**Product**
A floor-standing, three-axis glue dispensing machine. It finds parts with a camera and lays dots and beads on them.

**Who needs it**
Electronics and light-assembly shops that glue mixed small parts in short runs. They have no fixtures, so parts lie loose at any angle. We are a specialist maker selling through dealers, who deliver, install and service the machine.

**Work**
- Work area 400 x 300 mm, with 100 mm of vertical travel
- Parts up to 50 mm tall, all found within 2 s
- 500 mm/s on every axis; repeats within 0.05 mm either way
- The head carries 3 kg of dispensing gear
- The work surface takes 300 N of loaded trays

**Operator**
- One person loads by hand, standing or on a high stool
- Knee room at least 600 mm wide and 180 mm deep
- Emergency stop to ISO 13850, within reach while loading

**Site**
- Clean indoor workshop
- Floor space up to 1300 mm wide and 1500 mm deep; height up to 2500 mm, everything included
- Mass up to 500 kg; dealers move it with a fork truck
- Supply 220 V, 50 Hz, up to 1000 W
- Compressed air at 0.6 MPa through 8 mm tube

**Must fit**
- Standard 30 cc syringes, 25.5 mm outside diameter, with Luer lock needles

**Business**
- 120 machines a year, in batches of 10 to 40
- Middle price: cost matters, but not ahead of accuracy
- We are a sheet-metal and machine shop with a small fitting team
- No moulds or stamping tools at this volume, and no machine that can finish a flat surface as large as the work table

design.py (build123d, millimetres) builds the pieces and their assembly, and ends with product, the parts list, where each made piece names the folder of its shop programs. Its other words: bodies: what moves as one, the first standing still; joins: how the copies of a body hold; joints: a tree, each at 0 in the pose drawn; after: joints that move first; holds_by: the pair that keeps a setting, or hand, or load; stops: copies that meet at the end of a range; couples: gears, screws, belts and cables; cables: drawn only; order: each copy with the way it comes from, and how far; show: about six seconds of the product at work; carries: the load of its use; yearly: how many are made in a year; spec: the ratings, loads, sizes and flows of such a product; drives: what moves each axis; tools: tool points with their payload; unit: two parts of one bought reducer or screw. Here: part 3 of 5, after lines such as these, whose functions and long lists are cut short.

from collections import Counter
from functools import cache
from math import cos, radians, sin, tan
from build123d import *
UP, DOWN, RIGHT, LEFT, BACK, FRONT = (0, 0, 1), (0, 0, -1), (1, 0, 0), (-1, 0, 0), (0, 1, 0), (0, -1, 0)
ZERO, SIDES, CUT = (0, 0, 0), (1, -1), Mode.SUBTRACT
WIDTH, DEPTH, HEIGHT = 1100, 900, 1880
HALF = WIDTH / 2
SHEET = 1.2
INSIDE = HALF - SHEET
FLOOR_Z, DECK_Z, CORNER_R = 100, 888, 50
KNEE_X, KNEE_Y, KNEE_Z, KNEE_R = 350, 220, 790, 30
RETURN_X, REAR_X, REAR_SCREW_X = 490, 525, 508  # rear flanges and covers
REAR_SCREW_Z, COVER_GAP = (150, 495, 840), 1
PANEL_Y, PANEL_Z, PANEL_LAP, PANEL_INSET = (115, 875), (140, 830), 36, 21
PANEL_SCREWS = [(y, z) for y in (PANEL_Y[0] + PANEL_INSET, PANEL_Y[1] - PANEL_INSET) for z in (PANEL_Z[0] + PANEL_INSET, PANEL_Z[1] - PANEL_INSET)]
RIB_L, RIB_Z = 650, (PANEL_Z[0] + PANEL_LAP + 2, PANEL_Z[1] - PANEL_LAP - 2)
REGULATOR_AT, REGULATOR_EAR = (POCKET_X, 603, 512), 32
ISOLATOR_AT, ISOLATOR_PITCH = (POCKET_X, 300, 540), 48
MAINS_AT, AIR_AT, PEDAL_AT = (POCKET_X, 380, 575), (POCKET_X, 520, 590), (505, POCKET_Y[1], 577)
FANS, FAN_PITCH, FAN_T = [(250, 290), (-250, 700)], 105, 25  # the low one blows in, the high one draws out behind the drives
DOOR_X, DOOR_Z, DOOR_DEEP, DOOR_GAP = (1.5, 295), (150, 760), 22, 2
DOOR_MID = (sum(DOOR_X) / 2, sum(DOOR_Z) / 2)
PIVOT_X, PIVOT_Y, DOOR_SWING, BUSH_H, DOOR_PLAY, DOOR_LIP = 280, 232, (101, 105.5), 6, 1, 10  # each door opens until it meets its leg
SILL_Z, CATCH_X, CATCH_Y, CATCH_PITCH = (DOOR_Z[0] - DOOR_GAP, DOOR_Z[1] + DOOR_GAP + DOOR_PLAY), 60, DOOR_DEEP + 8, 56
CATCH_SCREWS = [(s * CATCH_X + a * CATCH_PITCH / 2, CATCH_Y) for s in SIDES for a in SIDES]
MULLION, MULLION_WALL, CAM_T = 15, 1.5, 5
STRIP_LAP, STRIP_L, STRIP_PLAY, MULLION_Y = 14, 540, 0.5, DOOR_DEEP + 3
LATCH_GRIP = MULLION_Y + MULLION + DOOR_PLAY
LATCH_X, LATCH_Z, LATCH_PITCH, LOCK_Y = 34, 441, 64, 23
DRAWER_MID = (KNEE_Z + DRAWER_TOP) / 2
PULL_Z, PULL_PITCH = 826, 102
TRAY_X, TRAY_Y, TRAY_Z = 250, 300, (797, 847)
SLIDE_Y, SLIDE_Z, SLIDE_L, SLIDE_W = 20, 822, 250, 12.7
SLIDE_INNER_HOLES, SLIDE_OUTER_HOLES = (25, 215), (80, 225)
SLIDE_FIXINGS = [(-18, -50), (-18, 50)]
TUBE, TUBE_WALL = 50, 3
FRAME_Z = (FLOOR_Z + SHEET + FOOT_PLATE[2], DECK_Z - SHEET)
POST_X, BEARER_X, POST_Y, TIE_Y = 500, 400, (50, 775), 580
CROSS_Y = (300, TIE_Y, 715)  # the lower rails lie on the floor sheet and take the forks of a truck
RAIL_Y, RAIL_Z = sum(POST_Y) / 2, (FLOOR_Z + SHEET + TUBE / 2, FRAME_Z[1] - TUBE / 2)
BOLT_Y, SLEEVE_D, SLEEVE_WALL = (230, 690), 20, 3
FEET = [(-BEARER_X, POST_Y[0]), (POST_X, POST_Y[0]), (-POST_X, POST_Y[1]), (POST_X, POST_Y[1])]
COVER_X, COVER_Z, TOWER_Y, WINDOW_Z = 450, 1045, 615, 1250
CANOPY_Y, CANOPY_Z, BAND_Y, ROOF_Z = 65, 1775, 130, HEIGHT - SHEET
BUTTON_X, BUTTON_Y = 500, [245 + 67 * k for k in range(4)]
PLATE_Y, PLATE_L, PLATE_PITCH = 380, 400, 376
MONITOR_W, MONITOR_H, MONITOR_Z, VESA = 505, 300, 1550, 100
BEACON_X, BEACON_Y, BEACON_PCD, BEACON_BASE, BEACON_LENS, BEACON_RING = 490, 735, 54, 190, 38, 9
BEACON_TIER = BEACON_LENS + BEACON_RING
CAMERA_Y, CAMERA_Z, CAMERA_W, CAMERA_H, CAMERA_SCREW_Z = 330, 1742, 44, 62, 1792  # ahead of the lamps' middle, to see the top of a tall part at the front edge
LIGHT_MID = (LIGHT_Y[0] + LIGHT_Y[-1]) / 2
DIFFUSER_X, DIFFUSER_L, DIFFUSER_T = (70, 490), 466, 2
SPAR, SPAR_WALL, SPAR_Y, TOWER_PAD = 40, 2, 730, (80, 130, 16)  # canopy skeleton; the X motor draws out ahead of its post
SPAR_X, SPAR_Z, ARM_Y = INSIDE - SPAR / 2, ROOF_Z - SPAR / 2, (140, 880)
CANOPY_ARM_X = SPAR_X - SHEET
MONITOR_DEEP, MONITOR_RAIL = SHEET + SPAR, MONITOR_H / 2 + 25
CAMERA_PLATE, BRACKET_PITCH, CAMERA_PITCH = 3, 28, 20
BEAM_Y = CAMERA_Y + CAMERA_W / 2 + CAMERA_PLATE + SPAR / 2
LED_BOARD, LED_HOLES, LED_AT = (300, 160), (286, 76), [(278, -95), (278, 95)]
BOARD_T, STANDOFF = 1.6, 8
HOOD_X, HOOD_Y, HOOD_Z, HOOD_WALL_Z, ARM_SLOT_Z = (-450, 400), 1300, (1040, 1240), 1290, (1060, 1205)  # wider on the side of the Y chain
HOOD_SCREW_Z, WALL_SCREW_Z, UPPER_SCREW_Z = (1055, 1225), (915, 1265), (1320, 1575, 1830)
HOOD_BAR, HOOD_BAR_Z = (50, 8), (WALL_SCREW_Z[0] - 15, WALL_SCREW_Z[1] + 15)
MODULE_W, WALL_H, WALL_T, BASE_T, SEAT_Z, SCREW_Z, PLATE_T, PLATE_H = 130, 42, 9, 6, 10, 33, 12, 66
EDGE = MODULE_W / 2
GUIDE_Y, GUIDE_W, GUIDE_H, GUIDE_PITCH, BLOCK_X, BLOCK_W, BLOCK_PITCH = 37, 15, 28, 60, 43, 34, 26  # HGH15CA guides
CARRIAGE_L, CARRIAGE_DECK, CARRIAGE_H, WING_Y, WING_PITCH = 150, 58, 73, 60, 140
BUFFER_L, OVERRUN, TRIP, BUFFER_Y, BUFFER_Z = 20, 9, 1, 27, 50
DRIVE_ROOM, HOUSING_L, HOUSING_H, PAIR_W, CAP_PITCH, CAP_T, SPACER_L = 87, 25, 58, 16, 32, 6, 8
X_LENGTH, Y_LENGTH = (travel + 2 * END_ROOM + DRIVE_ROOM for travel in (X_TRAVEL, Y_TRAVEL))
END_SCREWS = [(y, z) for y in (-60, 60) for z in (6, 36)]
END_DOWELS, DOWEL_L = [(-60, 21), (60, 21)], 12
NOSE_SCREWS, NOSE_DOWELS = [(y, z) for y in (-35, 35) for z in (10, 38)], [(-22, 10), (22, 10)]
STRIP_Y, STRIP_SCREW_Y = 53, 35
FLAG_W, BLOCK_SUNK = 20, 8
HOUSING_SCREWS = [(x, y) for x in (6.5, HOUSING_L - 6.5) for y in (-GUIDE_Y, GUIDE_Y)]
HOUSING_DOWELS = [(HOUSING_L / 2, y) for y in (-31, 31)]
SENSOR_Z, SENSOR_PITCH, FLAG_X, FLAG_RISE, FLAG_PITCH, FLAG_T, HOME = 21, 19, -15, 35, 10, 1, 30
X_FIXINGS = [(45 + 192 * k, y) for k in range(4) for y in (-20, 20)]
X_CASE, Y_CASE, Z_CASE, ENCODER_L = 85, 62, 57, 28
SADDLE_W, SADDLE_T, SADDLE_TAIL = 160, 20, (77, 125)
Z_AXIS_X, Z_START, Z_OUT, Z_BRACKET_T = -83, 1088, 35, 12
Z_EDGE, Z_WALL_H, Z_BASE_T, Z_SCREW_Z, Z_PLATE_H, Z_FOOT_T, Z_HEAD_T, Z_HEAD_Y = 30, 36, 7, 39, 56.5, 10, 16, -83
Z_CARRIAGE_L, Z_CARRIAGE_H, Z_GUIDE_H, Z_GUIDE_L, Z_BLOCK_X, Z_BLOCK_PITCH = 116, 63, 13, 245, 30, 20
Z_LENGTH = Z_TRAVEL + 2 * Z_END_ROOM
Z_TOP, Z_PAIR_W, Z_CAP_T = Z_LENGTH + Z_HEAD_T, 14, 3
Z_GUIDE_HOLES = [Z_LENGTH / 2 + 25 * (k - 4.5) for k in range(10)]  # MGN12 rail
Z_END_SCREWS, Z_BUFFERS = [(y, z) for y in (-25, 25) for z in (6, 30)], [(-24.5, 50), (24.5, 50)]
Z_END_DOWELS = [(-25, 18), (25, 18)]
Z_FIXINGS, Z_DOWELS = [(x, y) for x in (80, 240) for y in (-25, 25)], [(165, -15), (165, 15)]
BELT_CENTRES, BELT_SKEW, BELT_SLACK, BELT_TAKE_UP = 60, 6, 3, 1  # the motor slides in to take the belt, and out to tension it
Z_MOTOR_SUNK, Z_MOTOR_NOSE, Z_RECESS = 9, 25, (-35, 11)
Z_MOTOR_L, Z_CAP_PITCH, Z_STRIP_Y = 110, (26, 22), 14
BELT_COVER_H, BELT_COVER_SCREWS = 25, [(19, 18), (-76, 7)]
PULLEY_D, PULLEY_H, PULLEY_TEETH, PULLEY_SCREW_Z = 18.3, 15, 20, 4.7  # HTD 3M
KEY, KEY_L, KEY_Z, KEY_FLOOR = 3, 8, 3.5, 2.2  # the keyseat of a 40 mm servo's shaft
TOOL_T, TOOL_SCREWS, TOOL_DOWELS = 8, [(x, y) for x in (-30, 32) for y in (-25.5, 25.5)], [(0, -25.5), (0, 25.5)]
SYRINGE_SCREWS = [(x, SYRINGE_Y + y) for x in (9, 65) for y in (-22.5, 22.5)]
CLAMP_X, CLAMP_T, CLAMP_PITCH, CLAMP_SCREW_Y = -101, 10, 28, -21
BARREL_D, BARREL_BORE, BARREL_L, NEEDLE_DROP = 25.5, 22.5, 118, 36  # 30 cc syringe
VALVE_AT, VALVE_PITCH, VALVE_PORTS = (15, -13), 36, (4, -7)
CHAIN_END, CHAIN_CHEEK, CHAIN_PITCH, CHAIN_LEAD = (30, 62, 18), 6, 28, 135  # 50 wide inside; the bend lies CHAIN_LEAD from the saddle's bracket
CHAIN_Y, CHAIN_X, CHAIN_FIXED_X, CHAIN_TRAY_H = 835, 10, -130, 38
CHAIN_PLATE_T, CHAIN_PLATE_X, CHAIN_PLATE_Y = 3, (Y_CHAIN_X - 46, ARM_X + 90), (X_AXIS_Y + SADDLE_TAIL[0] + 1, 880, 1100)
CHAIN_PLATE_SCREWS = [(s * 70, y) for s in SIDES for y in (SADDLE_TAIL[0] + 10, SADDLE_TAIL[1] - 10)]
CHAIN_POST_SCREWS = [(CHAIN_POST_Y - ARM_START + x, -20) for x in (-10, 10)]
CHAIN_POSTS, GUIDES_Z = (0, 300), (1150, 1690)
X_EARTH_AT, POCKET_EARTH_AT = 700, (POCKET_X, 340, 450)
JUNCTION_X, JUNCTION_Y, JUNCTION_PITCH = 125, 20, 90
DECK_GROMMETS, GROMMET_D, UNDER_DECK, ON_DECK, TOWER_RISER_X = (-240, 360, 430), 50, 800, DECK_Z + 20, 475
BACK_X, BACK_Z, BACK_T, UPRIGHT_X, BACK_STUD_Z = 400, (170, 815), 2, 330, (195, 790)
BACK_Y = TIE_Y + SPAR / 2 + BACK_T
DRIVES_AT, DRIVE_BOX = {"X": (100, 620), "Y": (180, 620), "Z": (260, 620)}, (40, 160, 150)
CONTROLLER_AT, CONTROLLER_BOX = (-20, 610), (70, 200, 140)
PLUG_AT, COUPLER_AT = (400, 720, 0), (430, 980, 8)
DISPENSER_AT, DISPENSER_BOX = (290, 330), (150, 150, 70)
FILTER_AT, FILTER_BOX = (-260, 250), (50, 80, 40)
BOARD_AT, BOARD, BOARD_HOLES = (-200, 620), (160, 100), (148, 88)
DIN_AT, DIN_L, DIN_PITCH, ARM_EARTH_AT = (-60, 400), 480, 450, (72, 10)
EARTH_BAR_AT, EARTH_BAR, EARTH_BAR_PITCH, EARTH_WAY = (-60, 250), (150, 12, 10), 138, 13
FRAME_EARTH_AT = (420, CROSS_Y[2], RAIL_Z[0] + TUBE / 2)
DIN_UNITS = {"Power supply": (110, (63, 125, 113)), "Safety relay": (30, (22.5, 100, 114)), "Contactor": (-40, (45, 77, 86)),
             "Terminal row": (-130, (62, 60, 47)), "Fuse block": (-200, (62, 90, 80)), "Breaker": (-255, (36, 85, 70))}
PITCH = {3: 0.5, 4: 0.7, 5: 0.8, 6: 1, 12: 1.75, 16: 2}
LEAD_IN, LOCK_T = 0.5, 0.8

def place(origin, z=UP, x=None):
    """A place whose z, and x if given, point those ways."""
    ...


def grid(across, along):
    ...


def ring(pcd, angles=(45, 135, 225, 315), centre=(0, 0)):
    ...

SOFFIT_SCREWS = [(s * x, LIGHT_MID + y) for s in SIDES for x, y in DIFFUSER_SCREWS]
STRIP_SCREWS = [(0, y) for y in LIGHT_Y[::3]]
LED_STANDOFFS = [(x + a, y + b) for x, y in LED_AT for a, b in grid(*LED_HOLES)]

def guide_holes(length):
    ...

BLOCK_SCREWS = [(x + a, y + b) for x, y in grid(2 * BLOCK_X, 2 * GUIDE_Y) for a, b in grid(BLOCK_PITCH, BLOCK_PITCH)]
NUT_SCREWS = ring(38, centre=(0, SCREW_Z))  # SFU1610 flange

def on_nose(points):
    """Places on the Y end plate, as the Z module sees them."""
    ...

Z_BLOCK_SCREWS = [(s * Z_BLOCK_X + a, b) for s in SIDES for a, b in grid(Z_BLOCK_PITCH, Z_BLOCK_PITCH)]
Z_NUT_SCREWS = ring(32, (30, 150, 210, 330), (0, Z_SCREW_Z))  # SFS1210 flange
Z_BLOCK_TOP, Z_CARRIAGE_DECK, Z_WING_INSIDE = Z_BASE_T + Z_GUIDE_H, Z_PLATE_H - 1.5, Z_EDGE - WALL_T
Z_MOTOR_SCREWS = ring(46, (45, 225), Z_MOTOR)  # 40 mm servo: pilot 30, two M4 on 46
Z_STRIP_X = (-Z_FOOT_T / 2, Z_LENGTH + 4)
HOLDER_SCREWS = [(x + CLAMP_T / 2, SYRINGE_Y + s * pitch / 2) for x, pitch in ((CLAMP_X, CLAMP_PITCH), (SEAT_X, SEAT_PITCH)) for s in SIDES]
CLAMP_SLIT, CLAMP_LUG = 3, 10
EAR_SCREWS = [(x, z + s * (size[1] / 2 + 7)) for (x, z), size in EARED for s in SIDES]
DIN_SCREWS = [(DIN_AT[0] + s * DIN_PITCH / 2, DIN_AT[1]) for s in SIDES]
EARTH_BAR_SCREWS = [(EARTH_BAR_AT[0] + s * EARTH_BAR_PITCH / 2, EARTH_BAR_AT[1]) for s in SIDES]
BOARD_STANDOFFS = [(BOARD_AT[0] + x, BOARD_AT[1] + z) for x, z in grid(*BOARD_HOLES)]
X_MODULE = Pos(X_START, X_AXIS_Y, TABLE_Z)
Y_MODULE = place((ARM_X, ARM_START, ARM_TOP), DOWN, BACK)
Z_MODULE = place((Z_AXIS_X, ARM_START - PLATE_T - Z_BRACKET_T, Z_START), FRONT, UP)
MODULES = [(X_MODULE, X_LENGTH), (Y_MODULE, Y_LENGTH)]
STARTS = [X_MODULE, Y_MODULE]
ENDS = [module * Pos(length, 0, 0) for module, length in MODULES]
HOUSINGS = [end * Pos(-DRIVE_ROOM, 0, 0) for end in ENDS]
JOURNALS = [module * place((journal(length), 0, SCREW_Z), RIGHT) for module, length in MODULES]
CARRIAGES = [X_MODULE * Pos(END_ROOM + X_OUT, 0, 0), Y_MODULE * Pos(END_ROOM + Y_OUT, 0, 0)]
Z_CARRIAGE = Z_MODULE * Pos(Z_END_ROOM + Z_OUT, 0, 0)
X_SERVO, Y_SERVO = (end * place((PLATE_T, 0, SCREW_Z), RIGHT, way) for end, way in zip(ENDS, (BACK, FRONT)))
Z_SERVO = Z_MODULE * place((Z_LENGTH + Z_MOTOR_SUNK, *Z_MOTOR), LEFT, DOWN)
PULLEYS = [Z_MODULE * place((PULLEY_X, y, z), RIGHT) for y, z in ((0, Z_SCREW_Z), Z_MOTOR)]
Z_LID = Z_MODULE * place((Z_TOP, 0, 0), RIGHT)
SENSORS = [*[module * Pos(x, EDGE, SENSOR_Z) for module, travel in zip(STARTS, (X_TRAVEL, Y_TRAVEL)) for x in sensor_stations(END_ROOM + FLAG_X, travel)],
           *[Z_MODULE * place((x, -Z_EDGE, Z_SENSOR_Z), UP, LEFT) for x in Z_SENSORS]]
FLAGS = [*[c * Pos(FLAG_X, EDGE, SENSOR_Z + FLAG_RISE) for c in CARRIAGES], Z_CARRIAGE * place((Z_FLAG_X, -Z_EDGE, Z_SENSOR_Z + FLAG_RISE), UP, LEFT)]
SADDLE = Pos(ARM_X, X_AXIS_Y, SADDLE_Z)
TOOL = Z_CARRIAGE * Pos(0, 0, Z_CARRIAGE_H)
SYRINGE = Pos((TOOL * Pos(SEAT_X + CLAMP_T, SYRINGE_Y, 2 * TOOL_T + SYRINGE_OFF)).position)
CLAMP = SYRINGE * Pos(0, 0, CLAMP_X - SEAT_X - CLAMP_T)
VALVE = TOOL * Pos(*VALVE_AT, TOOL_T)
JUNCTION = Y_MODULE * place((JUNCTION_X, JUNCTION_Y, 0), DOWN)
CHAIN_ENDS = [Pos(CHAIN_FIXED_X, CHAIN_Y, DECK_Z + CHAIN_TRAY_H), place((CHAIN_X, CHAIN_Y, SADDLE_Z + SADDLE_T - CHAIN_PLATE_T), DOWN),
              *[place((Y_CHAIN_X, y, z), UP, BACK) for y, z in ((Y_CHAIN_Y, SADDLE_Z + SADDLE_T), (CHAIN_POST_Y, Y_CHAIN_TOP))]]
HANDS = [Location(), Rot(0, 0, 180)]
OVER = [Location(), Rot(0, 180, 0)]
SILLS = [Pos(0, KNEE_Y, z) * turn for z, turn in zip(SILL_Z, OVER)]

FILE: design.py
PIVOTS = [place((s * PIVOT_X, PIVOT_Y, z), way) for s in SIDES for z, way in zip(SILL_Z, (UP, DOWN))]
DOORS = [place((s * DOOR_MID[0], KNEE_Y, DOOR_MID[1]), BACK, (s, 0, 0)) for s in SIDES]
DOOR_STUDS = [door * place((DOOR_X[1] - DOOR_MID[0], 0, PIVOT_Y - KNEE_Y), LEFT) for door in DOORS]
LATCH = place((LATCH_X, KNEE_Y, LATCH_Z), BACK)
SLIDES = [Pos(s * TRAY_X, SLIDE_Y, SLIDE_Z) * turn for s, turn in zip(SIDES, OVER)]
SLIDE_BRACKETS = [Pos(s * (TRAY_X + SLIDE_W), SLIDE_Y + SLIDE_L / 2, KNEE_Z + SHEET) * turn for s, turn in zip(SIDES, HANDS)]
LAMPS = [Pos(0, LIGHT_MID, ROOF_Z - SPAR) * turn for turn in HANDS]
BEACON = Pos(BEACON_X, BEACON_Y, HEIGHT)
PLATES = [Pos(s * BUTTON_X, PLATE_Y, COVER_Z) for s in SIDES]
BUTTONS = [Pos(BUTTON_X, y, COVER_Z + SHEET) for y in BUTTON_Y]
MONITOR = Pos(0, TOWER_Y, MONITOR_Z)
CAMERA = Pos(0, CAMERA_Y, CAMERA_Z)
CAMERA_BRACKET = Pos(0, BEAM_Y, ROOF_Z - SPAR)
REGULATOR, ISOLATOR = place(REGULATOR_AT, RIGHT), place(ISOLATOR_AT, RIGHT)
GLANDS = [place(MAINS_AT, RIGHT), place(AIR_AT, RIGHT)]
BACK_PLATE = place((0, BACK_Y, 0), BACK, LEFT)
FRAME_EARTH = Pos(FRAME_EARTH_AT)
WELD_STUDS = [*[place((s * UPRIGHT_X, BACK_Y - BACK_T, z), BACK) for s in SIDES for z in BACK_STUD_Z],
              *[CAMERA_BRACKET * place((s * BRACKET_PITCH / 2, 0, 0), DOWN) for s in SIDES]]
ARM_EARTH, X_EARTH = Z_MODULE * place((*ARM_EARTH_AT, -Z_BRACKET_T), DOWN), X_MODULE * place((X_EARTH_AT, EDGE, SENSOR_Z), BACK)
TOWER_EARTH, POCKET_EARTH = place((SPAR_X, SPAR_Y + SPAR / 2, 1090), BACK), place(POCKET_EARTH_AT, LEFT)
POSTS_ON_ARM = [Pos(0, -ahead, 0) for ahead in CHAIN_POSTS]
COMB = POSTS_ON_ARM[1] * CHAIN_ENDS[3]
GUIDES = [Pos(TOWER_RISER_X, CHAIN_Y, z) for z in GUIDES_Z]
PANEL_HEADS = [place((s * (HALF + SHEET), y, z), (s, 0, 0)) for s in SIDES for y, z in PANEL_SCREWS]
RIBS = [*[place((s * HALF, sum(PANEL_Y) / 2, z), (-s, 0, 0), (0, s * way, 0)) for s in SIDES for z, way in zip(RIB_Z, (-1, 1))],
        place((0, DEPTH, REAR_SCREW_Z[1]), FRONT, UP)]
REAR = place((0, DEPTH, 0), FRONT)
DATUM = [Location()]


def on(frames, points=((0, 0),), z=0, way=UP):
    """Places at points (x, y) of each frame."""
    return [f * place((x, y, z), way) for f in (frames if isinstance(frames, list) else [frames]) for x, y in points]


def on_end(frames, points, x=0, way=RIGHT):
    """Places at points (y, z) of each frame."""
    return [f * place((x, y, z), way) for f in (frames if isinstance(frames, list) else [frames]) for y, z in points]


def pair(dx, dy=0, centre=(0, 0)):
    return [(centre[0] + s * dx / 2, centre[1] + s * dy / 2) for s in SIDES]


def rear_points(heights):
    return [(s * REAR_SCREW_X, z) for s in SIDES for z in heights]


def on_rail(unit):
    return on(BACK_PLATE, [(DIN_UNITS[unit][0], DIN_AT[1])])


AT = {
    # Frame and cabinet
    "Post": [place((s * x, y, sum(FRAME_Z) / 2), FRONT, UP) for x, y in ((POST_X, POST_Y[1]), (POST_X, POST_Y[0]), (BEARER_X, POST_Y[0])) for s in SIDES],
    "Side rail": [place((s * POST_X, RAIL_Y, RAIL_Z[0]), DOWN, BACK) for s in SIDES],
    "Bearer": [place((s * x, RAIL_Y, RAIL_Z[1]), UP, BACK) for x in (POST_X, BEARER_X) for s in SIDES],
    "Bolt sleeve": [Pos(s * x, y, FRAME_Z[1] - TUBE) for x in (POST_X, BEARER_X) for s in SIDES for y in BOLT_Y],
    "Cross rail": [Pos(0, POST_Y[1], RAIL_Z[1]), *[place((0, y, RAIL_Z[0]), DOWN) for y in CROSS_Y]],
    "Weld stud": WELD_STUDS,
    "Tie rail": [Pos(0, TIE_Y, RAIL_Z[1])],
    "Upright": [place((s * UPRIGHT_X, TIE_Y, sum(RAIL_Z) / 2), BACK, UP) for s in SIDES],
    "Foot plate": [Pos(s * (POST_X + BEARER_X) / 2, y, FLOOR_Z + SHEET) for y in POST_Y[::-1] for s in SIDES],
    "Floor": DATUM,
    "Deck": DATUM,
    "Right cabinet side": DATUM,
    "Left cabinet side": DATUM,
    "Apron": DATUM,
    "Knee wall": DATUM,
    "Door sill": SILLS,
    "Mullion": [place((0, KNEE_Y + MULLION_Y + MULLION / 2, sum(SILL_Z) / 2), RIGHT, UP)],
    "Slide bracket": SLIDE_BRACKETS,
    "Slide bracket nut": on(SLIDE_BRACKETS, SLIDE_FIXINGS, SHEET),
    "Slide bracket screw": on(SLIDE_BRACKETS, SLIDE_FIXINGS, -SHEET, DOWN),
    "Chain tray": [Pos(CHAIN_FIXED_X, CHAIN_Y, DECK_Z)],
    "Foot": on(DATUM, FEET),
    "Foot sole": on(DATUM, FEET),
    "Foot nut": on(DATUM, FEET, FLOOR_Z, DOWN),
    "Panel nut": [place((s * INSIDE, y, z), (-s, 0, 0)) for s in SIDES for y, z in PANEL_SCREWS],
    "Panel lock washer": PANEL_HEADS,
    "Panel screw": on(PANEL_HEADS, z=LOCK_T),
    "Right panel": [Pos(HALF, 0, 0)],
    "Left panel": [Pos(-HALF - SHEET, 0, 0)],
    "Panel rib": RIBS,
    "Pocket": DATUM,
    "Lower rear cover": DATUM,
    "Lower rear nut": on(REAR, rear_points(REAR_SCREW_Z), SHEET),
    "Lower rear lock washer": on(REAR, rear_points(REAR_SCREW_Z), -SHEET, DOWN),
    "Lower rear screw": on(REAR, rear_points(REAR_SCREW_Z), -SHEET - LOCK_T, DOWN),
    "Fan": on(REAR, FANS[:1]) + on(REAR, FANS[1:], FAN_T, DOWN),
    "Fan filter": on(REAR, FANS, -SHEET, DOWN),
    "Fan nut": on(on(REAR, FANS), grid(FAN_PITCH, FAN_PITCH), FAN_T),
    "Fan screw": on(on(REAR, FANS), grid(FAN_PITCH, FAN_PITCH), -SHEET - 8, DOWN),
    "Deck grommet": [Pos(x, CHAIN_Y, DECK_Z) for x in DECK_GROMMETS],
    # Doors and drawer
    "Right door": DOORS[:1],
    "Left door": DOORS[1:],
    "Door strip": [Pos(0, 0, DOOR_MID[1])],
    "Door stud": DOOR_STUDS,
    "Door stud lock washer": on(DOOR_STUDS, z=SHEET),
    "Door stud nut": on(DOOR_STUDS, z=SHEET + LOCK_T),
    "Pivot bush": PIVOTS,
    "Pivot nut": on(PIVOTS, z=-SHEET, way=DOWN),
    "Pivot screw": on(PIVOTS, z=BUSH_H),
    "Door catch": on(SILLS, pair(2 * CATCH_X, centre=(0, CATCH_Y))),
    "Catch nut": on(SILLS, CATCH_SCREWS, -SHEET, DOWN),
    "Catch screw": on(SILLS, CATCH_SCREWS, 2),
    "Latch body": [LATCH],
    "Latch handle": [LATCH],
    "Latch screw": on(LATCH, pair(0, LATCH_PITCH), SHEET),
    "Latch cam": on(LATCH, z=LATCH_GRIP),
    "Cam screw": on(LATCH, z=LATCH_GRIP + CAM_T),
    "Drawer front": [place((0, 0, DRAWER_MID), BACK)],
    "Drawer tray": DATUM,
    "Drawer pull": [place((0, 0, PULL_Z), FRONT)],
    "Pull screw": [place((s * PULL_PITCH / 2, SHEET, PULL_Z), BACK) for s in SIDES],
    "Slide outer": SLIDES,
    "Slide inner": SLIDES,
    "Slide outer screw": on_end(SLIDES, [(y, 0) for y in SLIDE_OUTER_HOLES], SLIDE_W + SHEET),
    "Slide inner screw": on_end(SLIDES, [(y, 0) for y in SLIDE_INNER_HOLES], -SHEET, LEFT),
    "Keyboard": [Pos(-60, 115, TRAY_Z[0] + SHEET)],
    "Mouse": [Pos(160, 115, TRAY_Z[0] + SHEET)],
    # Table
    "Granite pad": [Pos(s * BEARER_X, y, DECK_Z) for s in SIDES for y in BOLT_Y],
    "Granite table": DATUM,
    "Frame washer": [place((s * x, y, FRAME_Z[1] - TUBE), DOWN) for x in (BEARER_X, POST_X) for s in SIDES for y in BOLT_Y],
    "Frame bolt": [place((s * x, y, FRAME_Z[1] - TUBE - 2.5), DOWN) for x in (BEARER_X, POST_X) for s in SIDES for y in BOLT_Y],
    # Tower and canopy
    "Right tower side": DATUM,
    "Left tower side": DATUM,
    "Tower front": DATUM,
    "Tower pad": [Pos(s * POST_X, y, DECK_Z + TOWER_PAD[2] / 2) * turn for s, turn in zip(SIDES, OVER) for y in BOLT_Y],
    "Canopy post": [place((s * SPAR_X, SPAR_Y, (DECK_Z + TOWER_PAD[2] + ROOF_Z - SPAR) / 2), FRONT, UP) for s in SIDES],
    "Canopy arm": [place((s * CANOPY_ARM_X, sum(ARM_Y) / 2, SPAR_Z), UP, BACK) for s in SIDES],
    "Canopy beam": [Pos(0, BEAM_Y, SPAR_Z)],
    "Monitor rail": [MONITOR * Pos(0, SHEET + SPAR / 2, s * MONITOR_RAIL) for s in SIDES],
    "Hood bar": [Pos(s * REAR_SCREW_X, DEPTH - SHEET - HOOD_BAR[1] / 2, 0) * turn for s, turn in zip(SIDES, HANDS)],
    "Cable guide": GUIDES,
    "Guide grommet": GUIDES,
    "Tower earth stud": [TOWER_EARTH],
    "Tower earth lock washer": [TOWER_EARTH],
    "Tower earth nut": on(TOWER_EARTH, z=LOCK_T),
    "Cover top": [Pos(s * BUTTON_X, 0, 0) for s in SIDES],
    "Cover cheek": [Pos(s * (COVER_X + SHEET / 2), 0, 0) for s in SIDES],
    "Canopy band": DATUM,
    "Roof": DATUM,
    "Soffit": DATUM,
    "Soffit nut": on(DATUM, SOFFIT_SCREWS + STRIP_SCREWS, CANOPY_Z + SHEET),
    "Lamp tray": LAMPS,
    "Lamp standoff": on(LAMPS, LED_STANDOFFS, 0, DOWN),
    "LED board": on(LAMPS, LED_AT, -STANDOFF, DOWN),
    "LED board screw": on(LAMPS, LED_STANDOFFS, -STANDOFF - BOARD_T, DOWN),
    "Diffuser": [Pos(0, LIGHT_MID, CANOPY_Z) * turn for turn in HANDS],
    "Diffuser screw": on(DATUM, SOFFIT_SCREWS, CANOPY_Z - DIFFUSER_T, DOWN),
    "Camera strip": DATUM,
    "Camera strip screw": on(DATUM, STRIP_SCREWS, CANOPY_Z - SHEET, DOWN),
    "Camera bracket": [CAMERA_BRACKET],
    "Camera bracket washer": on(WELD_STUDS[4:], z=CAMERA_PLATE),
    "Camera bracket nut": on(WELD_STUDS[4:], z=CAMERA_PLATE + 1.6),
    "Camera": [CAMERA],
    "Camera screw": [CAMERA * place((s * CAMERA_PITCH / 2, CAMERA_W / 2 + CAMERA_PLATE, CAMERA_SCREW_Z - CAMERA_Z), BACK) for s in SIDES],
    "Lens": [CAMERA],
    "Monitor bracket": [MONITOR],
    "Monitor": [MONITOR],
    "Monitor screw": [MONITOR * place((x, MONITOR_DEEP + SHEET, z), BACK) for x, z in grid(VESA, VESA)],
    "Beacon base": [BEACON],
    "Beacon green": on(BEACON, z=BEACON_BASE),
    "Beacon amber": on(BEACON, z=BEACON_BASE + BEACON_TIER),

    "Beacon red": on(BEACON, z=BEACON_BASE + 2 * BEACON_TIER),
    "Beacon ring": [BEACON * Pos(0, 0, BEACON_BASE + k * BEACON_TIER + BEACON_LENS) for k in range(2)],
    "Beacon cap": on(BEACON, z=BEACON_BASE + 2 * BEACON_TIER + BEACON_LENS),
    "Beacon nut": on(BEACON, ring(BEACON_PCD, (60, 180, 300)), -SHEET, DOWN),
    "Beacon screw": on(BEACON, ring(BEACON_PCD, (60, 180, 300)), 4),
    "Button plate": PLATES[:1],
    "Blank plate": PLATES[1:],
    "Button plate nut": on(PLATES, pair(0, PLATE_PITCH), -SHEET, DOWN),
    "Button plate screw": on(PLATES, pair(0, PLATE_PITCH), SHEET),
    "Start base": [BUTTONS[0]],
    "Start head": [BUTTONS[0]],
    "Reset base": [BUTTONS[1]],
    "Reset head": [BUTTONS[1]],
    "Halt base": [BUTTONS[2]],
    "Halt head": [BUTTONS[2]],
    "Emergency stop base": [BUTTONS[3]],
    "Emergency stop head": [BUTTONS[3]],
    "Button nut": on(BUTTONS, z=-SHEET, way=DOWN),
    "Hood wall": DATUM,
    "Hood": DATUM,
    "Hood lid": [Pos(sum(HOOD_X) / 2, 0, z) * turn for z, turn in zip(HOOD_Z, OVER[::-1])],
    "Upper rear cover": DATUM,
    "Tower rear nut": on(REAR, rear_points(UPPER_SCREW_Z), SHEET),
    "Tower rear lock washer": on(REAR, rear_points(WALL_SCREW_Z + UPPER_SCREW_Z), -SHEET, DOWN),
    "Tower rear screw": on(REAR, rear_points(UPPER_SCREW_Z), -SHEET - LOCK_T, DOWN),
    "Hood wall screw": on(REAR, rear_points(WALL_SCREW_Z), -SHEET - LOCK_T, DOWN),
    "Hood lock washer": on(REAR, rear_points(HOOD_SCREW_Z), -2 * SHEET, DOWN),
    "Hood screw": on(REAR, rear_points(HOOD_SCREW_Z), -2 * SHEET - LOCK_T, DOWN),
    # X and Y modules; of shared pieces, the first copies are X's
    "X body": [X_MODULE],
    "Y body": [Y_MODULE],
    "X fixing screw": on(X_MODULE, X_FIXINGS, BASE_T),
    "X cover": on(X_MODULE, z=PLATE_H),
    "Y cover": on(Y_MODULE, z=PLATE_H),
    "Cover screw": [p for module, length in MODULES for x in (-PLATE_T / 2, length + PLATE_T / 2) for p in on(module, pair(0, 2 * STRIP_SCREW_Y, (x, 0)), PLATE_H + 2)],
    "X rail": on(X_MODULE, pair(0, 2 * GUIDE_Y), SEAT_Z),
    "Y rail": on(Y_MODULE, pair(0, 2 * GUIDE_Y), SEAT_Z),
    "X block": on(CARRIAGES[0], grid(2 * BLOCK_X, 2 * GUIDE_Y), SEAT_Z),
    "Y block": on(CARRIAGES[1], grid(2 * BLOCK_X, 2 * GUIDE_Y), SEAT_Z),
    "X rail screw": on(X_MODULE, [(x, s * GUIDE_Y) for s in SIDES for x in guide_holes(X_LENGTH)], SEAT_Z + 9.7),
    "Y rail screw": on(Y_MODULE, [(x, s * GUIDE_Y) for s in SIDES for x in guide_holes(Y_LENGTH)], SEAT_Z + 9.7),
    "Carriage": CARRIAGES,
    "Block screw": on(CARRIAGES, BLOCK_SCREWS, CARRIAGE_DECK - BLOCK_SUNK),
    "X ball screw": on_end(X_MODULE, [(0, SCREW_Z)]),
    "Y ball screw": on_end(Y_MODULE, [(0, SCREW_Z)]),
    "X ball nut": on_end(CARRIAGES[0], [(0, SCREW_Z)], CARRIAGE_L / 2),
    "Y ball nut": on_end(CARRIAGES[1], [(0, SCREW_Z)], CARRIAGE_L / 2),
    "Ball nut screw": on_end(CARRIAGES, NUT_SCREWS, CARRIAGE_L / 2 + 10),
    "Bearing block": HOUSINGS,
    "Bearing block dowel": on(HOUSINGS, HOUSING_DOWELS, SEAT_Z - DOWEL_L / 2),
    "Bearing block screw": on(HOUSINGS, HOUSING_SCREWS, HOUSING_H - 6),
    "Fixed bearing outer": JOURNALS,
    "Fixed bearing inner": JOURNALS,
    "Bearing cap": on(JOURNALS, z=PAIR_W),
    "Bearing cap screw": on(JOURNALS, grid(CAP_PITCH, CAP_PITCH), PAIR_W + CAP_T),
    "Bearing spacer": on(JOURNALS, z=PAIR_W),
    "Lock nut": on(JOURNALS, z=PAIR_W + SPACER_L),
    "Coupling": on(JOURNALS, z=34),
    "Coupling screw": [hub * place((11, 5, z), BACK) for hub in on(JOURNALS, z=34) for z in (6, 34)],
    "Motor plate": ENDS,
    "Motor plate dowel": on_end(ENDS, END_DOWELS, -DOWEL_L / 2),
    "Motor plate screw": on_end(ENDS, END_SCREWS, PLATE_T - 5),
    "End plate": STARTS,
    "End plate dowel": on_end(STARTS, END_DOWELS, DOWEL_L / 2, LEFT),
    "End plate screw": on_end(STARTS, END_SCREWS, 5 - PLATE_T, LEFT),
    "End bearing outer": on_end(STARTS, [(0, SCREW_Z)], 0, LEFT),
    "End bearing inner": on_end(STARTS, [(0, SCREW_Z)], 0, LEFT),
    "X motor": [X_SERVO],
    "X encoder": on(X_SERVO, z=X_CASE),
    "X rotor": [X_SERVO],
    "Y motor": [Y_SERVO],
    "Y encoder": on(Y_SERVO, z=Y_CASE),
    "Y rotor": [Y_SERVO],
    "Motor screw": on([X_SERVO, Y_SERVO], ring(70), 8),
    "Saddle": [SADDLE],
    "Saddle dowel": on(CARRIAGES, pair(0, 2 * WING_Y), CARRIAGE_H - 8),
    "Saddle upper screw": on(SADDLE, grid(WING_PITCH, 2 * WING_Y), SADDLE_T),
    "Saddle lower screw": on(SADDLE, grid(2 * WING_Y, WING_PITCH), 6, DOWN),
    "End buffer": on_end(STARTS, pair(2 * BUFFER_Y, centre=(0, BUFFER_Z))),
    "Drive buffer": on_end(HOUSINGS, pair(2 * BUFFER_Y, centre=(0, BUFFER_Z)), 0, LEFT),
    # Shared by X, Y and Z, in that order
    "Sensor": SENSORS,
    "Sensor screw": [sensor * place((s * SENSOR_PITCH / 2, 3, 0), BACK) for sensor in SENSORS for s in SIDES],
    "Flag": FLAGS,
    "Flag screw": [flag * place((s * FLAG_PITCH / 2, 1, 0), BACK) for flag in FLAGS for s in SIDES],
    # Z module
    "Z bracket": [Z_MODULE],
    "Nose dowel": on_end(Y_MODULE, NOSE_DOWELS, -4, LEFT),
    "Nose screw": on(Z_MODULE, on_nose(NOSE_SCREWS), -6),
    "Z body": [Z_MODULE],
    "Z body dowel": on(Z_MODULE, Z_DOWELS, -7.5),
    "Z body screw": on(Z_MODULE, Z_FIXINGS, -Z_BRACKET_T, DOWN),
    "Z rail": on(Z_MODULE, z=Z_BASE_T),
    "Z block": on(Z_CARRIAGE, pair(2 * Z_BLOCK_X), Z_BASE_T),
    "Z rail screw": on(Z_MODULE, [(x, 0) for x in Z_GUIDE_HOLES], Z_BASE_T + 3.5),
    "Z carriage": [Z_CARRIAGE],
    "Z block screw": on(Z_CARRIAGE, Z_BLOCK_SCREWS, Z_BLOCK_TOP + 3),
    "Z ball screw": on_end(Z_MODULE, [(0, Z_SCREW_Z)]),
    "Z ball nut": [Z_CARRIAGE * place((Z_CARRIAGE_L / 2, 0, Z_SCREW_Z), RIGHT, UP)],
    "Z ball nut screw": on_end(Z_CARRIAGE, Z_NUT_SCREWS, Z_CARRIAGE_L / 2 + 10),
    "Z foot plate": [Z_MODULE],
    "Z foot plate dowel": on_end(Z_MODULE, Z_END_DOWELS, DOWEL_L / 2, LEFT),
    "Z foot plate screw": on_end(Z_MODULE, Z_END_SCREWS, 5 - Z_FOOT_T, LEFT),
    "Z end bearing outer": on_end(Z_MODULE, [(0, Z_SCREW_Z)], 0, LEFT),
    "Z end bearing inner": on_end(Z_MODULE, [(0, Z_SCREW_Z)], 0, LEFT),
    "Z head plate": on(Z_MODULE, [(Z_LENGTH, 0)]),
    "Z head plate dowel": on_end(Z_MODULE, Z_END_DOWELS, Z_LENGTH - DOWEL_L / 2),
    "Z head plate screw": on(Z_LID, Z_END_SCREWS, -5),
    "Z buffer": on_end(Z_MODULE, Z_BUFFERS) + on_end(Z_MODULE, Z_BUFFERS, Z_LENGTH, LEFT),
    "Z fixed bearing outer": on(PULLEYS[0], z=-Z_PAIR_W),
    "Z fixed bearing inner": on(PULLEYS[0], z=-Z_PAIR_W),
    "Z bearing cap": PULLEYS[:1],
    "Z bearing cap screw": on(PULLEYS[0], grid(*Z_CAP_PITCH), Z_CAP_T),
    "Z motor": [Z_SERVO],
    "Z brake and encoder": on(Z_SERVO, z=Z_CASE),
    "Z rotor": [Z_SERVO],
    "Z motor screw": on_end(Z_MODULE, Z_MOTOR_SCREWS, Z_LENGTH + Z_MOTOR_SUNK - 8, LEFT),
    "Z motor washer": on(Z_LID, Z_MOTOR_SCREWS),
    "Z motor nut": on(Z_LID, Z_MOTOR_SCREWS, 0.8),
    "Pulley": PULLEYS,
    "Pulley key": [pulley * place((0, -KEY_FLOOR, KEY_Z + KEY_L / 2), FRONT) for pulley in PULLEYS],
    "Pulley set screw": [pulley * place((0, 7.5, PULLEY_SCREW_Z), BACK) for pulley in PULLEYS],
    "Z lock nut": on(PULLEYS[0], z=PULLEY_H),
    "Belt": [PULLEYS[0] * Pos(0, 0, 7.75) * Rot(0, 0, 180 + BELT_SKEW)],
    "Belt cover": [Z_LID],
    "Belt cover screw": on(Z_LID, BELT_COVER_SCREWS, BELT_COVER_H),
    "Z cover": on(Z_MODULE, z=Z_PLATE_H),
    "Z cover screw": on(Z_MODULE, [(x, s * Z_STRIP_Y) for x in Z_STRIP_X for s in SIDES], Z_PLATE_H + SHEET),
    # Head
    "Tool plate": [TOOL],
    "Tool dowel": on(TOOL, TOOL_DOWELS, -7.5),
    "Tool plate screw": on(TOOL, TOOL_SCREWS, TOOL_T),
    "Syringe plate": on(TOOL, z=TOOL_T),
    "Syringe plate screw": on(TOOL, SYRINGE_SCREWS, 2 * TOOL_T - 4.5),
    "Syringe clamp": [CLAMP],
    "Syringe seat": on(SYRINGE, z=-CLAMP_T),
    "Holder screw": on(TOOL, HOLDER_SCREWS, TOOL_T, DOWN),
    "Thumb screw": on_end(CLAMP, [(CLAMP_SCREW_Y, CLAMP_T / 2)], -CLAMP_LUG, LEFT),
    "Syringe barrel": [SYRINGE],
    "Syringe piston": on(SYRINGE, z=70),
    "Needle": [SYRINGE],
    "Syringe adapter": on(SYRINGE, z=BARREL_L),
    "Adapter O-ring": on(SYRINGE, z=BARREL_L - 6),
    "Head valve": [VALVE],
    "Head valve screw": on(VALVE, pair(VALVE_PITCH), 18),
    # Chains
    "Chain plate": DATUM,
    "Chain plate screw": on(SADDLE, CHAIN_PLATE_SCREWS, SADDLE_T),
    "Chain post": POSTS_ON_ARM,
    "Chain post screw": on([post * Y_MODULE for post in POSTS_ON_ARM], CHAIN_POST_SCREWS, -CHAIN_PLATE_T, DOWN),
    "X chain end": CHAIN_ENDS[:2],
    "Y chain end": CHAIN_ENDS[2:],
    "Chain end nut": on(CHAIN_ENDS[0], pair(0, CHAIN_PITCH), -SHEET, DOWN) + on(CHAIN_ENDS[1:], pair(0, CHAIN_PITCH), -CHAIN_PLATE_T, DOWN),
    "Chain end screw": on(CHAIN_ENDS, pair(0, CHAIN_PITCH), 2.5),
    "Cable comb": [COMB],
    "Comb nut": on(COMB, pair(0, CHAIN_PITCH), -CHAIN_PLATE_T, DOWN),
    "Comb screw": on(COMB, pair(0, CHAIN_PITCH), 2.5),
    "Junction box": [JUNCTION],
    "Junction box screw": on(JUNCTION, pair(JUNCTION_PITCH), 4),
    # Electrics and air
    "Back plate": [BACK_PLATE],
    "Stud lock washer": on(WELD_STUDS[:4], z=BACK_T),
    "Stud nut": on(WELD_STUDS[:4], z=BACK_T + LOCK_T),
    "Back plate nut": on(BACK_PLATE, EAR_SCREWS + DIN_SCREWS + EARTH_BAR_SCREWS, -BACK_T, DOWN),
    "Servo drive": on(BACK_PLATE, DRIVES_AT.values()),
    "Controller": on(BACK_PLATE, [CONTROLLER_AT]),
    "Dispenser": on(BACK_PLATE, [DISPENSER_AT]),
    "Mains filter": on(BACK_PLATE, [FILTER_AT]),
    "Unit screw": on(BACK_PLATE, EAR_SCREWS, 2) + on(BACK_PLATE, DIN_SCREWS, 1),
    "Mounting rail": on(BACK_PLATE, [DIN_AT]),
    "Power supply": on_rail("Power supply"),
    "Safety relay": on_rail("Safety relay"),
    "Contactor": on_rail("Contactor"),
    "Terminal row": on_rail("Terminal row"),
    "Fuse block": on_rail("Fuse block"),
    "Breaker": on_rail("Breaker"),
    "Board standoff": on(BACK_PLATE, BOARD_STANDOFFS, -BACK_T),
    "Interface board": on(BACK_PLATE, [BOARD_AT], STANDOFF - BACK_T),
    "Interface board screw": on(BACK_PLATE, BOARD_STANDOFFS, STANDOFF - BACK_T + BOARD_T),
    "Earth bar": on(BACK_PLATE, [EARTH_BAR_AT]),
    "Earth bar screw": on(BACK_PLATE, EARTH_BAR_SCREWS, EARTH_BAR[2]),
    "Earth stud": [FRAME_EARTH],
    "Earth lock washer": [FRAME_EARTH],
    "Earth nut": on(FRAME_EARTH, z=LOCK_T),
    "Arm earth lock washer": [ARM_EARTH],
    "Arm earth screw": on(ARM_EARTH, z=LOCK_T),
    "X earth lock washer": [X_EARTH],
    "X earth screw": on(X_EARTH, z=LOCK_T),
    "Pocket earth stud": [POCKET_EARTH],
    "Pocket earth lock washer": on(POCKET_EARTH, z=SHEET),
    "Pocket earth nut": on(POCKET_EARTH, z=SHEET + LOCK_T),
    "Isolator": [ISOLATOR],
    "Pocket nut": on(ISOLATOR, grid(ISOLATOR_PITCH, ISOLATOR_PITCH), -SHEET, DOWN) + on(REGULATOR, pair(2 * REGULATOR_EAR, centre=(0, REGULATOR_EAR)), -SHEET, DOWN),
    "Pocket screw": on(ISOLATOR, grid(ISOLATOR_PITCH, ISOLATOR_PITCH), 4) + on(REGULATOR, pair(2 * REGULATOR_EAR, centre=(0, REGULATOR_EAR)), 2),
    "Filter regulator": [REGULATOR],
    "Filter bowl": [REGULATOR * place((0, -20, 26), FRONT)],
    "Gauge": on(REGULATOR, z=48),
    "Air valve": [REGULATOR * place((-20, 0, 26), LEFT, UP)],
    "Gland": GLANDS,
    "Gland nut": on(GLANDS, z=-SHEET, way=DOWN),
    "Pedal socket": [place(PEDAL_AT, FRONT)],
    "Pedal socket nut": on(place(PEDAL_AT, BACK), z=SHEET),
    "Mains plug": [Pos(PLUG_AT)],
    "Air coupler": [place(COUPLER_AT, BACK)],
}


def copies(piece, places):
    return [location * piece for location in places]


# ---- Words for the product ----

S235, DC01, STAINLESS, A6061, A6063 = "mild steel S235", "steel DC01", "stainless steel 304", "aluminium 6061-T6", "aluminium 6063-T6"
GREY, ANODISED = "#d6d9dc paint", "aluminium"
X_MOTOR_NAME = "AC servo motor 60 mm, 220 V 400 W, 1.27 Nm, 3000 rpm, 17-bit encoder"
Y_MOTOR_NAME = "AC servo motor 60 mm, 220 V 200 W, 0.64 Nm, 3000 rpm, 17-bit encoder"
Z_MOTOR_NAME = "AC servo motor 40 mm, 220 V 100 W, 0.32 Nm, 3000 rpm, 17-bit encoder, 24 V brake"
BEACON_NAME = "three-tier LED signal tower 50 mm with buzzer, 24 V 3 W"
REGULATOR_NAME = "air filter regulator G1/4 with gauge, 10 bar"


def made(folder, material, finish):
    return {"folder": folder, "material": material, "finish": finish}


def bought(name, finish, grams, threads=(), **more):
    return {"bought": name, "finish": finish, "grams": grams, **({"threads": threads} if threads else {}), **more}


LOCK_WASHER = {d: bought(f"serrated lock washer DIN 6798 A M{d}", "zinc steel", grams) for d, grams in ((4, 0.2), (6, 0.4))}


def male(d, start, end, pitch=None):
    return [{"male": True, "d": d, "pitch": pitch or PITCH[d], "from": [0, 0, start], "to": [0, 0, end]}]


def female(d, points, start, end, axis="z", pitch=None):
    k = "xyz".index(axis)
    return [{"male": False, "d": d, "pitch": pitch or PITCH[d], "from": [*p[:k], start, *p[k:]], "to": [*p[:k], end, *p[k:]]} for p in points]


def every(*pieces):
    return [f"{piece}-{k + 1}" for piece in pieces for k in range(len(AT[piece]))]


def share(k, *pieces, of=2):
    """The k-th equal share of each piece's copies."""
    return [copy for piece in pieces for copy in every(piece)[k * len(AT[piece]) // of:(k + 1) * len(AT[piece]) // of]]


def where(copy):
    piece, _, number = copy.rpartition("-")
    return AT[piece][int(number) - 1]


def spot(frame, *point):
    return [round(v, 2) for v in (frame * Pos(*point)).position]


def heading(frame, way=UP):
    return tuple(round(v) for v in (frame * Pos(way)).position - frame.position)


def joined(copies, hosts, how):
    """Joins the copies to the hosts, in equal shares."""
    return [[copy, hosts[k * len(hosts) // len(copies)], how] for k, copy in enumerate(copies)]


def welded(copy, *others):
    return [[copy, other, "weld"] for other in others]


def pressed(piece, *hosts):
    return joined(every(piece), every(*hosts), "press")


def put(copies, way, travel=80):
    return [{"put": [copies] if isinstance(copies, str) else copies, "from": way, "travel": travel}]


def each(copies, way, travel=80):
    return [step for copy in copies for step in put(copy, way, travel)]


def fit(copies, travel=30, side=UP):
    """Screws, nuts and pins come along their own axes."""
    ways = dict.fromkeys(heading(where(copy), side) for copy in copies)
    return [step for way in ways for step in put([c for c in copies if heading(where(c), side) == way], way, travel)]


def group(name, first, *steps):
    return [{"group": name, "steps": [{"put": [first] if isinstance(first, str) else first}, *sum(steps, [])]}]


def clinched(sheet, inserts, side=UP):
    """A sheet gets its nuts or standoffs on the press, before it is welded."""
    return group(f"clinched {sheet}", sheet, fit(inserts, 15, side))


# ---- Bodies and joins ----

def module_fixed(k):
    own = [f"{'XY'[k]} {piece}" for piece in ("body", "cover", "rail", "rail screw", "motor", "encoder")]
    return [*every(*own), *axis_fittings(k),
            *share(k, "Cover screw", "Bearing block", "Bearing block dowel", "Bearing block screw", "Fixed bearing outer", "Bearing cap", "Bearing cap screw",
                   "Motor plate", "Motor plate dowel", "Motor plate screw", "End plate", "End plate dowel", "End plate screw", "End bearing outer", "Motor screw",
                   "End buffer", "Drive buffer")]


def axis_fittings(k):
    return share(k, "Sensor", "Sensor screw", of=3)


def module_turning(k):
    return every(f"{'XY'[k]} ball screw", f"{'XY'[k]} rotor") + share(k, "Fixed bearing inner", "End bearing inner", "Bearing spacer", "Lock nut", "Coupling", "Coupling screw")


CHAIN_PARTS = every("X chain end", "Y chain end")


def chain_end(k):
    return [CHAIN_PARTS[k], *share(k, "Chain end nut", "Chain end screw", of=4)]


BODIES = {
    "frame": every("Post"),
    "carriage": [*every("Carriage", "X block", "Y block", "Block screw", "X ball nut", "Y ball nut", "Ball nut screw", "Saddle", "Saddle dowel",
                        "Saddle upper screw", "Saddle lower screw", "Chain plate", "Chain plate screw"),
                 *share(0, "Flag", "Flag screw", of=3), *share(1, "Flag", "Flag screw", of=3), *chain_end(1), *chain_end(2)],
    "arm": [*module_fixed(1), *axis_fittings(2), *chain_end(3),
            *every("Chain post", "Chain post screw", "Cable comb", "Comb nut", "Comb screw", "Junction box", "Junction box screw", "Arm earth lock washer", "Arm earth screw",
                   "Z bracket", "Nose dowel", "Nose screw", "Z body", "Z body dowel",
                   "Z body screw", "Z rail", "Z rail screw", "Z foot plate", "Z foot plate screw", "Z end bearing outer", "Z head plate", "Z head plate screw",
                   "Z fixed bearing outer", "Z bearing cap", "Z bearing cap screw", "Z motor", "Z brake and encoder", "Z motor screw", "Belt", "Belt cover",
                   "Belt cover screw", "Z cover", "Z cover screw", "Z foot plate dowel", "Z head plate dowel", "Z buffer", "Z motor washer", "Z motor nut")],
    "head": [*share(2, "Flag", "Flag screw", of=3),
             *every("Z carriage", "Z block", "Z block screw", "Z ball nut", "Z ball nut screw", "Tool plate", "Tool dowel", "Tool plate screw", "Syringe plate",
                    "Syringe plate screw", "Syringe clamp", "Syringe seat", "Holder screw", "Thumb screw", "Syringe barrel", "Syringe piston", "Needle",
                    "Syringe adapter", "Adapter O-ring", "Head valve", "Head valve screw")],
    "x screw": module_turning(0),
    "y screw": module_turning(1),
    "z screw": [*every("Z ball screw", "Z fixed bearing inner", "Z end bearing inner", "Z lock nut"), *share(0, "Pulley", "Pulley key", "Pulley set screw")],
    "z rotor": ["Z rotor-1", *share(1, "Pulley", "Pulley key", "Pulley set screw")],
    "right door": every("Right door", "Latch body", "Latch screw") + share(0, "Door stud", "Door stud lock washer", "Door stud nut"),
    "left door": every("Left door", "Door strip") + share(1, "Door stud", "Door stud lock washer", "Door stud nut"),
    "latch": every("Latch handle", "Latch cam", "Cam screw"),
    "drawer": every("Drawer tray", "Drawer front", "Drawer pull", "Pull screw", "Slide inner", "Slide inner screw", "Keyboard", "Mouse"),
}

CABINET_SIDES, TOWER_SIDES = every("Right cabinet side", "Left cabinet side"), every("Right tower side", "Left tower side")


def side_welds(k):
    """Tubes are MIG welded. Sheets are spot welded on their flanges and plug welded to tubes; only corners and reliefs are TIG welded and dressed."""
    rear, front, inner = (f"Post-{n + k}" for n in (1, 3, 5))
    return [*welded(rear, "Cross rail-1", f"Side rail-{1 + k}", f"Bearer-{1 + k}", f"Foot plate-{1 + k}"),
            *welded(front, f"Side rail-{1 + k}", f"Bearer-{1 + k}", f"Foot plate-{3 + k}"),
            *welded(inner, f"Bearer-{3 + k}", f"Foot plate-{3 + k}"),
            *welded(f"Bearer-{3 + k}", "Cross rail-1", "Tie rail-1"),
            *welded(f"Side rail-{1 + k}", *every("Cross rail")[1:]),
            *welded(f"Upright-{1 + k}", "Cross rail-3", "Tie rail-1"),
            *welded("Floor-1", f"Foot plate-{1 + k}", f"Foot plate-{3 + k}", f"Side rail-{1 + k}"),
            *welded(CABINET_SIDES[k], "Floor-1", "Knee wall-1", "Apron-1", "Deck-1"),
            *welded("Deck-1", f"Bearer-{1 + k}", f"Bearer-{3 + k}"),
            *welded(f"Door sill-{1 + k}", "Knee wall-1", "Mullion-1"),
            *welded(TOWER_SIDES[k], "Tower front-1", "Canopy band-1", "Soffit-1", "Roof-1", *share(k, "Tower pad", "Canopy post", "Cover top", "Hood bar")),
            *welded("Roof-1", f"Canopy arm-{1 + k}"),
            *welded(f"Monitor rail-{1 + k}", "Tower front-1", "Monitor bracket-1"),
            *welded(f"Canopy post-{1 + k}", f"Tower pad-{2 + 2 * k}", f"Canopy arm-{1 + k}"),
            *welded("Canopy beam-1", f"Canopy arm-{1 + k}", f"Lamp tray-{1 + k}"),
            *welded(f"Lamp tray-{1 + k}", f"Canopy arm-{1 + k}"),
            *welded(f"Cover top-{1 + k}", f"Cover cheek-{1 + k}", "Tower front-1"),
            *welded("Hood-1", f"Hood lid-{1 + k}")]


JOINS = [
    *side_welds(0), *side_welds(1),
    *welded(TOWER_SIDES[0], *every("Cable guide")), *welded("Tower earth stud-1", "Canopy post-1"),
    *joined(every("Bolt sleeve"), every("Bearer"), "weld"), *joined(every("Weld stud"), every("Upright", "Canopy beam"), "weld"),
    *welded("Floor-1", *every("Cross rail")[1:]), *welded("Earth stud-1", "Cross rail-4"), *welded("Door strip-1", "Left door-1"),
    *joined(every("Panel rib")[:4], every("Right panel", "Left panel"), "weld"), *welded("Panel rib-5", "Lower rear cover-1"),
    *welded("Knee wall-1", "Floor-1", "Apron-1"), *welded("Deck-1", "Apron-1", "Chain tray-1"), *welded("Soffit-1", "Canopy band-1", "Tower front-1"),
    *welded("Roof-1", "Canopy band-1"), *welded("Pocket-1", "Right panel-1"), *welded("Drawer front-1", "Drawer tray-1"),
    # Self-clinching parts: the sheet flows into their undercuts
    *pressed("Pocket earth stud", "Pocket"), *joined(every("Comb nut"), ["Chain post-2"], "press"),
    *pressed("Panel nut", "Right cabinet side", "Left cabinet side"), *pressed("Lower rear nut", "Right cabinet side", "Left cabinet side"),
    *pressed("Tower rear nut", "Right tower side", "Left tower side"), *pressed("Catch nut", "Door sill"), *joined(every("Pivot nut"), every("Door sill") * 2, "press"),
    *pressed("Soffit nut", "Soffit"), *pressed("Lamp standoff", "Lamp tray"), *pressed("Beacon nut", "Roof"), *pressed("Button plate nut", "Cover top"),
    *joined(every("Chain end nut"), ["Chain tray-1", "Chain plate-1", "Chain plate-1", "Chain post-1"], "press"), *pressed("Pocket nut", "Pocket"),
    *pressed("Back plate nut", "Back plate"), *pressed("Board standoff", "Back plate"), *pressed("Slide bracket nut", "Slide bracket"), *pressed("Door stud", "Right door", "Left door"),
    # The end journals are bought ground to k5 and drawn at their nominal size; shoulder and pocket shut each bearing in
    *pressed("End bearing inner", "X ball screw", "Y ball screw"), *pressed("Z end bearing inner", "Z ball screw"),
    *joined(every("X ball screw", "X rotor", "Y ball screw", "Y rotor"), every("Coupling"), "clamp"),
    ["Syringe barrel-1", "Syringe clamp-1", "clamp"],
    *pressed("Needle", "Syringe barrel"),  # a Luer lock: a two-start thread draws the hub onto a 6% taper
    *joined(every(*DIN_UNITS), ["Mounting rail-1"], "snap"),
    *joined(every("Keyboard", "Mouse"), ["Drawer tray-1"], "rests"),
]


# ---- Order of assembly ----

def sensing_steps(k, module, side):
    way = heading(module, side)
    return [*put(share(k, "Sensor", of=3), way, 30), *fit(share(k, "Sensor screw", of=3)), *put(f"Flag-{k + 1}", heading(module), 40), *fit(share(k, "Flag screw", of=3))]


def module_steps(k):
    axis, module = "XY"[k], STARTS[k]
    top, motor_end, free_end = heading(module), heading(module, RIGHT), heading(module, LEFT)
    return [
        *group(f"{axis} slide", share(k, "Carriage"), put(every(f"{axis} ball screw", f"{axis} ball nut"), motor_end, 450), fit(share(k, "Ball nut screw"))),
        *group(f"{axis} fixed end", share(k, "Bearing block"), fit(share(k, "Fixed bearing outer", "Fixed bearing inner")), fit(share(k, "Bearing cap")),
               fit(share(k, "Bearing cap screw")), fit(share(k, "Drive buffer")), put(f"@{axis} slide", free_end),
               fit(share(k, "Bearing spacer"), 40), fit(share(k, "Lock nut")), fit(share(k, "Coupling")), fit(share(k, "End bearing outer", "End bearing inner"))),
        *group(f"{axis} module", f"{axis} body-1", put(every(f"{axis} rail"), top), fit(every(f"{axis} rail screw")), put(every(f"{axis} block"), free_end, 450),
               fit(share(k, "Bearing block dowel", "End plate dowel", "Motor plate dowel")), put(f"@{axis} fixed end", top), fit(share(k, "Block screw")), fit(share(k, "Bearing block screw"), 60),
               put(share(k, "End plate"), free_end), fit(share(k, "End plate screw")), fit(share(k, "End buffer"), 12),
               put(share(k, "Motor plate"), motor_end), fit(share(k, "Motor plate screw")),
               put(every(f"{axis} motor", f"{axis} encoder", f"{axis} rotor"), motor_end), fit(share(k, "Motor screw")), fit(share(k, "Coupling screw")),
               sensing_steps(k, module, BACK)),
    ]


CHAIN_NUTS, CHAIN_SCREWS = every("Chain end nut"), every("Chain end screw")


def door_steps(k, name, *fittings):
    return [*group(name.lower(), f"{name}-1", *fittings, fit(share(k, "Door stud"), side=DOWN), fit(share(k, "Pivot bush"), side=DOWN),
                   fit(share(k, "Door stud lock washer")), fit(share(k, "Door stud nut"))),
            *put(f"@{name.lower()}", FRONT, 250), *fit(share(k, "Pivot screw"))]


# Screws of the axes, the granite and the door pivots go in with medium thread locker; the bearing caps get 1.5 Nm (M4) and 0.4 Nm (M3).
ORDER = [
    # The frame, then the skin round it
    {"put": ["Cross rail-1"]}, *put("Post-1", RIGHT), *put("Post-2", LEFT), *put(share(0, "Foot plate"), DOWN), *put(every("Side rail"), FRONT), *put(every("Cross rail")[1:], UP),
    *put(share(0, "Bearer"), FRONT), *put(["Post-3", "Post-4"], FRONT), *put(share(1, "Foot plate"), DOWN), *put(share(1, "Bearer"), UP), *put(["Post-5", "Post-6"], FRONT),
    *put("Tie rail-1", UP), *put(every("Upright"), BACK), *put(every("Bolt sleeve"), UP), *fit(every("Weld stud")[:4] + every("Earth stud")), *put("Floor-1", DOWN),
    *[step for k, side in enumerate(CABINET_SIDES) for step in clinched(side, share(k, "Panel nut", "Lower rear nut")) + put(f"@clinched {side}", UP, 800)],
    *[step for k, sill in enumerate(every("Door sill")) for step in clinched(sill, every("Pivot nut")[k::2] + share(k, "Catch nut"))],
    *group("door frame", "Knee wall-1", each(["@clinched Door sill-1", "@clinched Door sill-2"], BACK), put("Mullion-1", BACK)), *put("@door frame", UP, 800),
    *put("Apron-1", UP, 120), *put("Deck-1", UP),
    *clinched("Chain tray-1", CHAIN_NUTS[:2]), *put("@clinched Chain tray-1", UP), *fit(every("Deck grommet")),
    *[step for k in range(4) for step in (*group(f"foot {k + 1}", share(k, "Foot", "Foot sole", of=4), put(f"Foot nut-{k + 1}", UP)), *put(f"@foot {k + 1}", DOWN))],
    # Drawer
    *[step for k, bracket in enumerate(every("Slide bracket")) for step in clinched(bracket, share(k, "Slide bracket nut"))],
    *group("drawer", "Drawer tray-1", put("Drawer front-1", FRONT), put("Drawer pull-1", FRONT), fit(every("Pull screw")),
           put(share(0, "Slide inner", "Slide outer"), RIGHT), put(share(1, "Slide inner", "Slide outer"), LEFT), fit(every("Slide inner screw")),
           put("@clinched Slide bracket-1", RIGHT), put("@clinched Slide bracket-2", LEFT), fit(every("Slide outer screw")), put(every("Keyboard", "Mouse"), UP)),
    *put("@drawer", FRONT, 320), *fit(every("Slide bracket screw")),
    # Granite
    *put(every("Granite pad"), UP), *put("Granite table-1", UP), *fit(share(0, "Frame washer")), *fit(share(0, "Frame bolt"), 80),
    # Axes
    *module_steps(0), *put("@X module", UP), *fit(every("X fixing screw")), *put("X cover-1", UP), *fit(share(0, "Cover screw")),
    *fit(every("X earth lock washer")), *fit(every("X earth screw")),
    *module_steps(1), *group("closed Y module", "@Y module", put("Y cover-1", DOWN), fit(share(1, "Cover screw"))),
    *group("chain plate", "Chain plate-1", fit(CHAIN_NUTS[2:6], 8), fit(CHAIN_PARTS[1:3]), fit(CHAIN_SCREWS[2:6])),
    *group("chain post", "Chain post-1", fit(CHAIN_NUTS[6:], 8), fit(CHAIN_PARTS[3:]), fit(CHAIN_SCREWS[6:])),
    *group("comb post", "Chain post-2", fit(every("Comb nut"), 8), fit(every("Cable comb")), fit(every("Comb screw"))),
    *group("arm", "Saddle-1", put("@chain plate", UP), fit(every("Chain plate screw")), put(share(1, "Saddle dowel"), UP),
           put("@closed Y module", UP), fit(every("Saddle lower screw")),
           each(["@chain post", "@comb post"], UP), fit(every("Chain post screw")), put("Junction box-1", UP), fit(every("Junction box screw"))),
    *fit(CHAIN_PARTS[:1]), *fit(CHAIN_SCREWS[:2]), *fit(share(0, "Saddle dowel")), *put("@arm", UP), *fit(every("Saddle upper screw"), 35),
    *fit(every("Nose dowel")), *put("Z bracket-1", FRONT), *fit(every("Nose screw", "Z body dowel")),
    *group("Z module", "Z body-1", put("Z rail-1", FRONT), fit(every("Z rail screw")), put(every("Z block"), DOWN, 200),
           put("Z carriage-1", FRONT), fit(every("Z block screw"), 50),
           put(every("Z ball screw", "Z ball nut"), UP, 320), fit(every("Z ball nut screw")),
           fit(every("Z foot plate dowel", "Z head plate dowel")), fit(every("Z end bearing outer", "Z end bearing inner")), put("Z foot plate-1", DOWN), fit(every("Z foot plate screw")),
           put("Z head plate-1", UP), fit(every("Z head plate screw")), fit(every("Z buffer"), 12),
           fit(every("Z fixed bearing outer", "Z fixed bearing inner"), 50), fit(every("Z bearing cap")), fit(every("Z bearing cap screw")),
           put(every("Z motor", "Z brake and encoder", "Z rotor"), DOWN, 40), fit(every("Z motor screw")), fit(every("Z motor washer")), fit(every("Z motor nut")),
           fit(every("Pulley key"), 8), fit(every("Pulley")), fit(every("Pulley set screw")), fit(every("Z lock nut")),
           [{"put": ["Belt-1"], "in_place": "wound"}],  # over the flanges, with the motor slid in; the motor is then drawn out and its nuts tightened
           put("Belt cover-1", UP), fit(every("Belt cover screw"), 40), sensing_steps(2, Z_MODULE, FRONT), put("Z cover-1", FRONT), fit(every("Z cover screw"))),
    *put("@Z module", FRONT), *fit(every("Z body screw")), *fit(every("Arm earth lock washer")), *fit(every("Arm earth screw")),
    # Head
    *fit(every("Tool dowel")), *put("Tool plate-1", FRONT), *fit(every("Tool plate screw")), *put("Head valve-1", FRONT), *fit(every("Head valve screw")),
    *group("syringe holder", "Syringe plate-1", put(every("Syringe clamp", "Syringe seat"), FRONT), fit(every("Holder screw", "Thumb screw"))),
    *put("@syringe holder", FRONT), *fit(every("Syringe plate screw")),
    *group("adapter", "Syringe adapter-1", put("Adapter O-ring-1", DOWN)),
    *group("syringe", every("Syringe barrel", "Syringe piston"), put("Needle-1", DOWN),
           [{"put": ["@adapter"], "from": UP, "travel": 30, "turn": {"at": spot(SYRINGE, *ZERO), "axis": UP, "angle": 90}}]),
    *put("@syringe", UP, 120),
    # The tower is welded and coated aside, lowered ahead of its place and pushed back under the X motor
    *[step for k in (0, 1) for step in (*clinched(TOWER_SIDES[k], share(k, "Tower rear nut")), *clinched(f"Cover top-{k + 1}", share(k, "Button plate nut")),
                                        *clinched(f"Lamp tray-{k + 1}", share(k, "Lamp standoff"), DOWN))],
    *clinched("Soffit-1", every("Soffit nut")), *clinched("Roof-1", every("Beacon nut")),
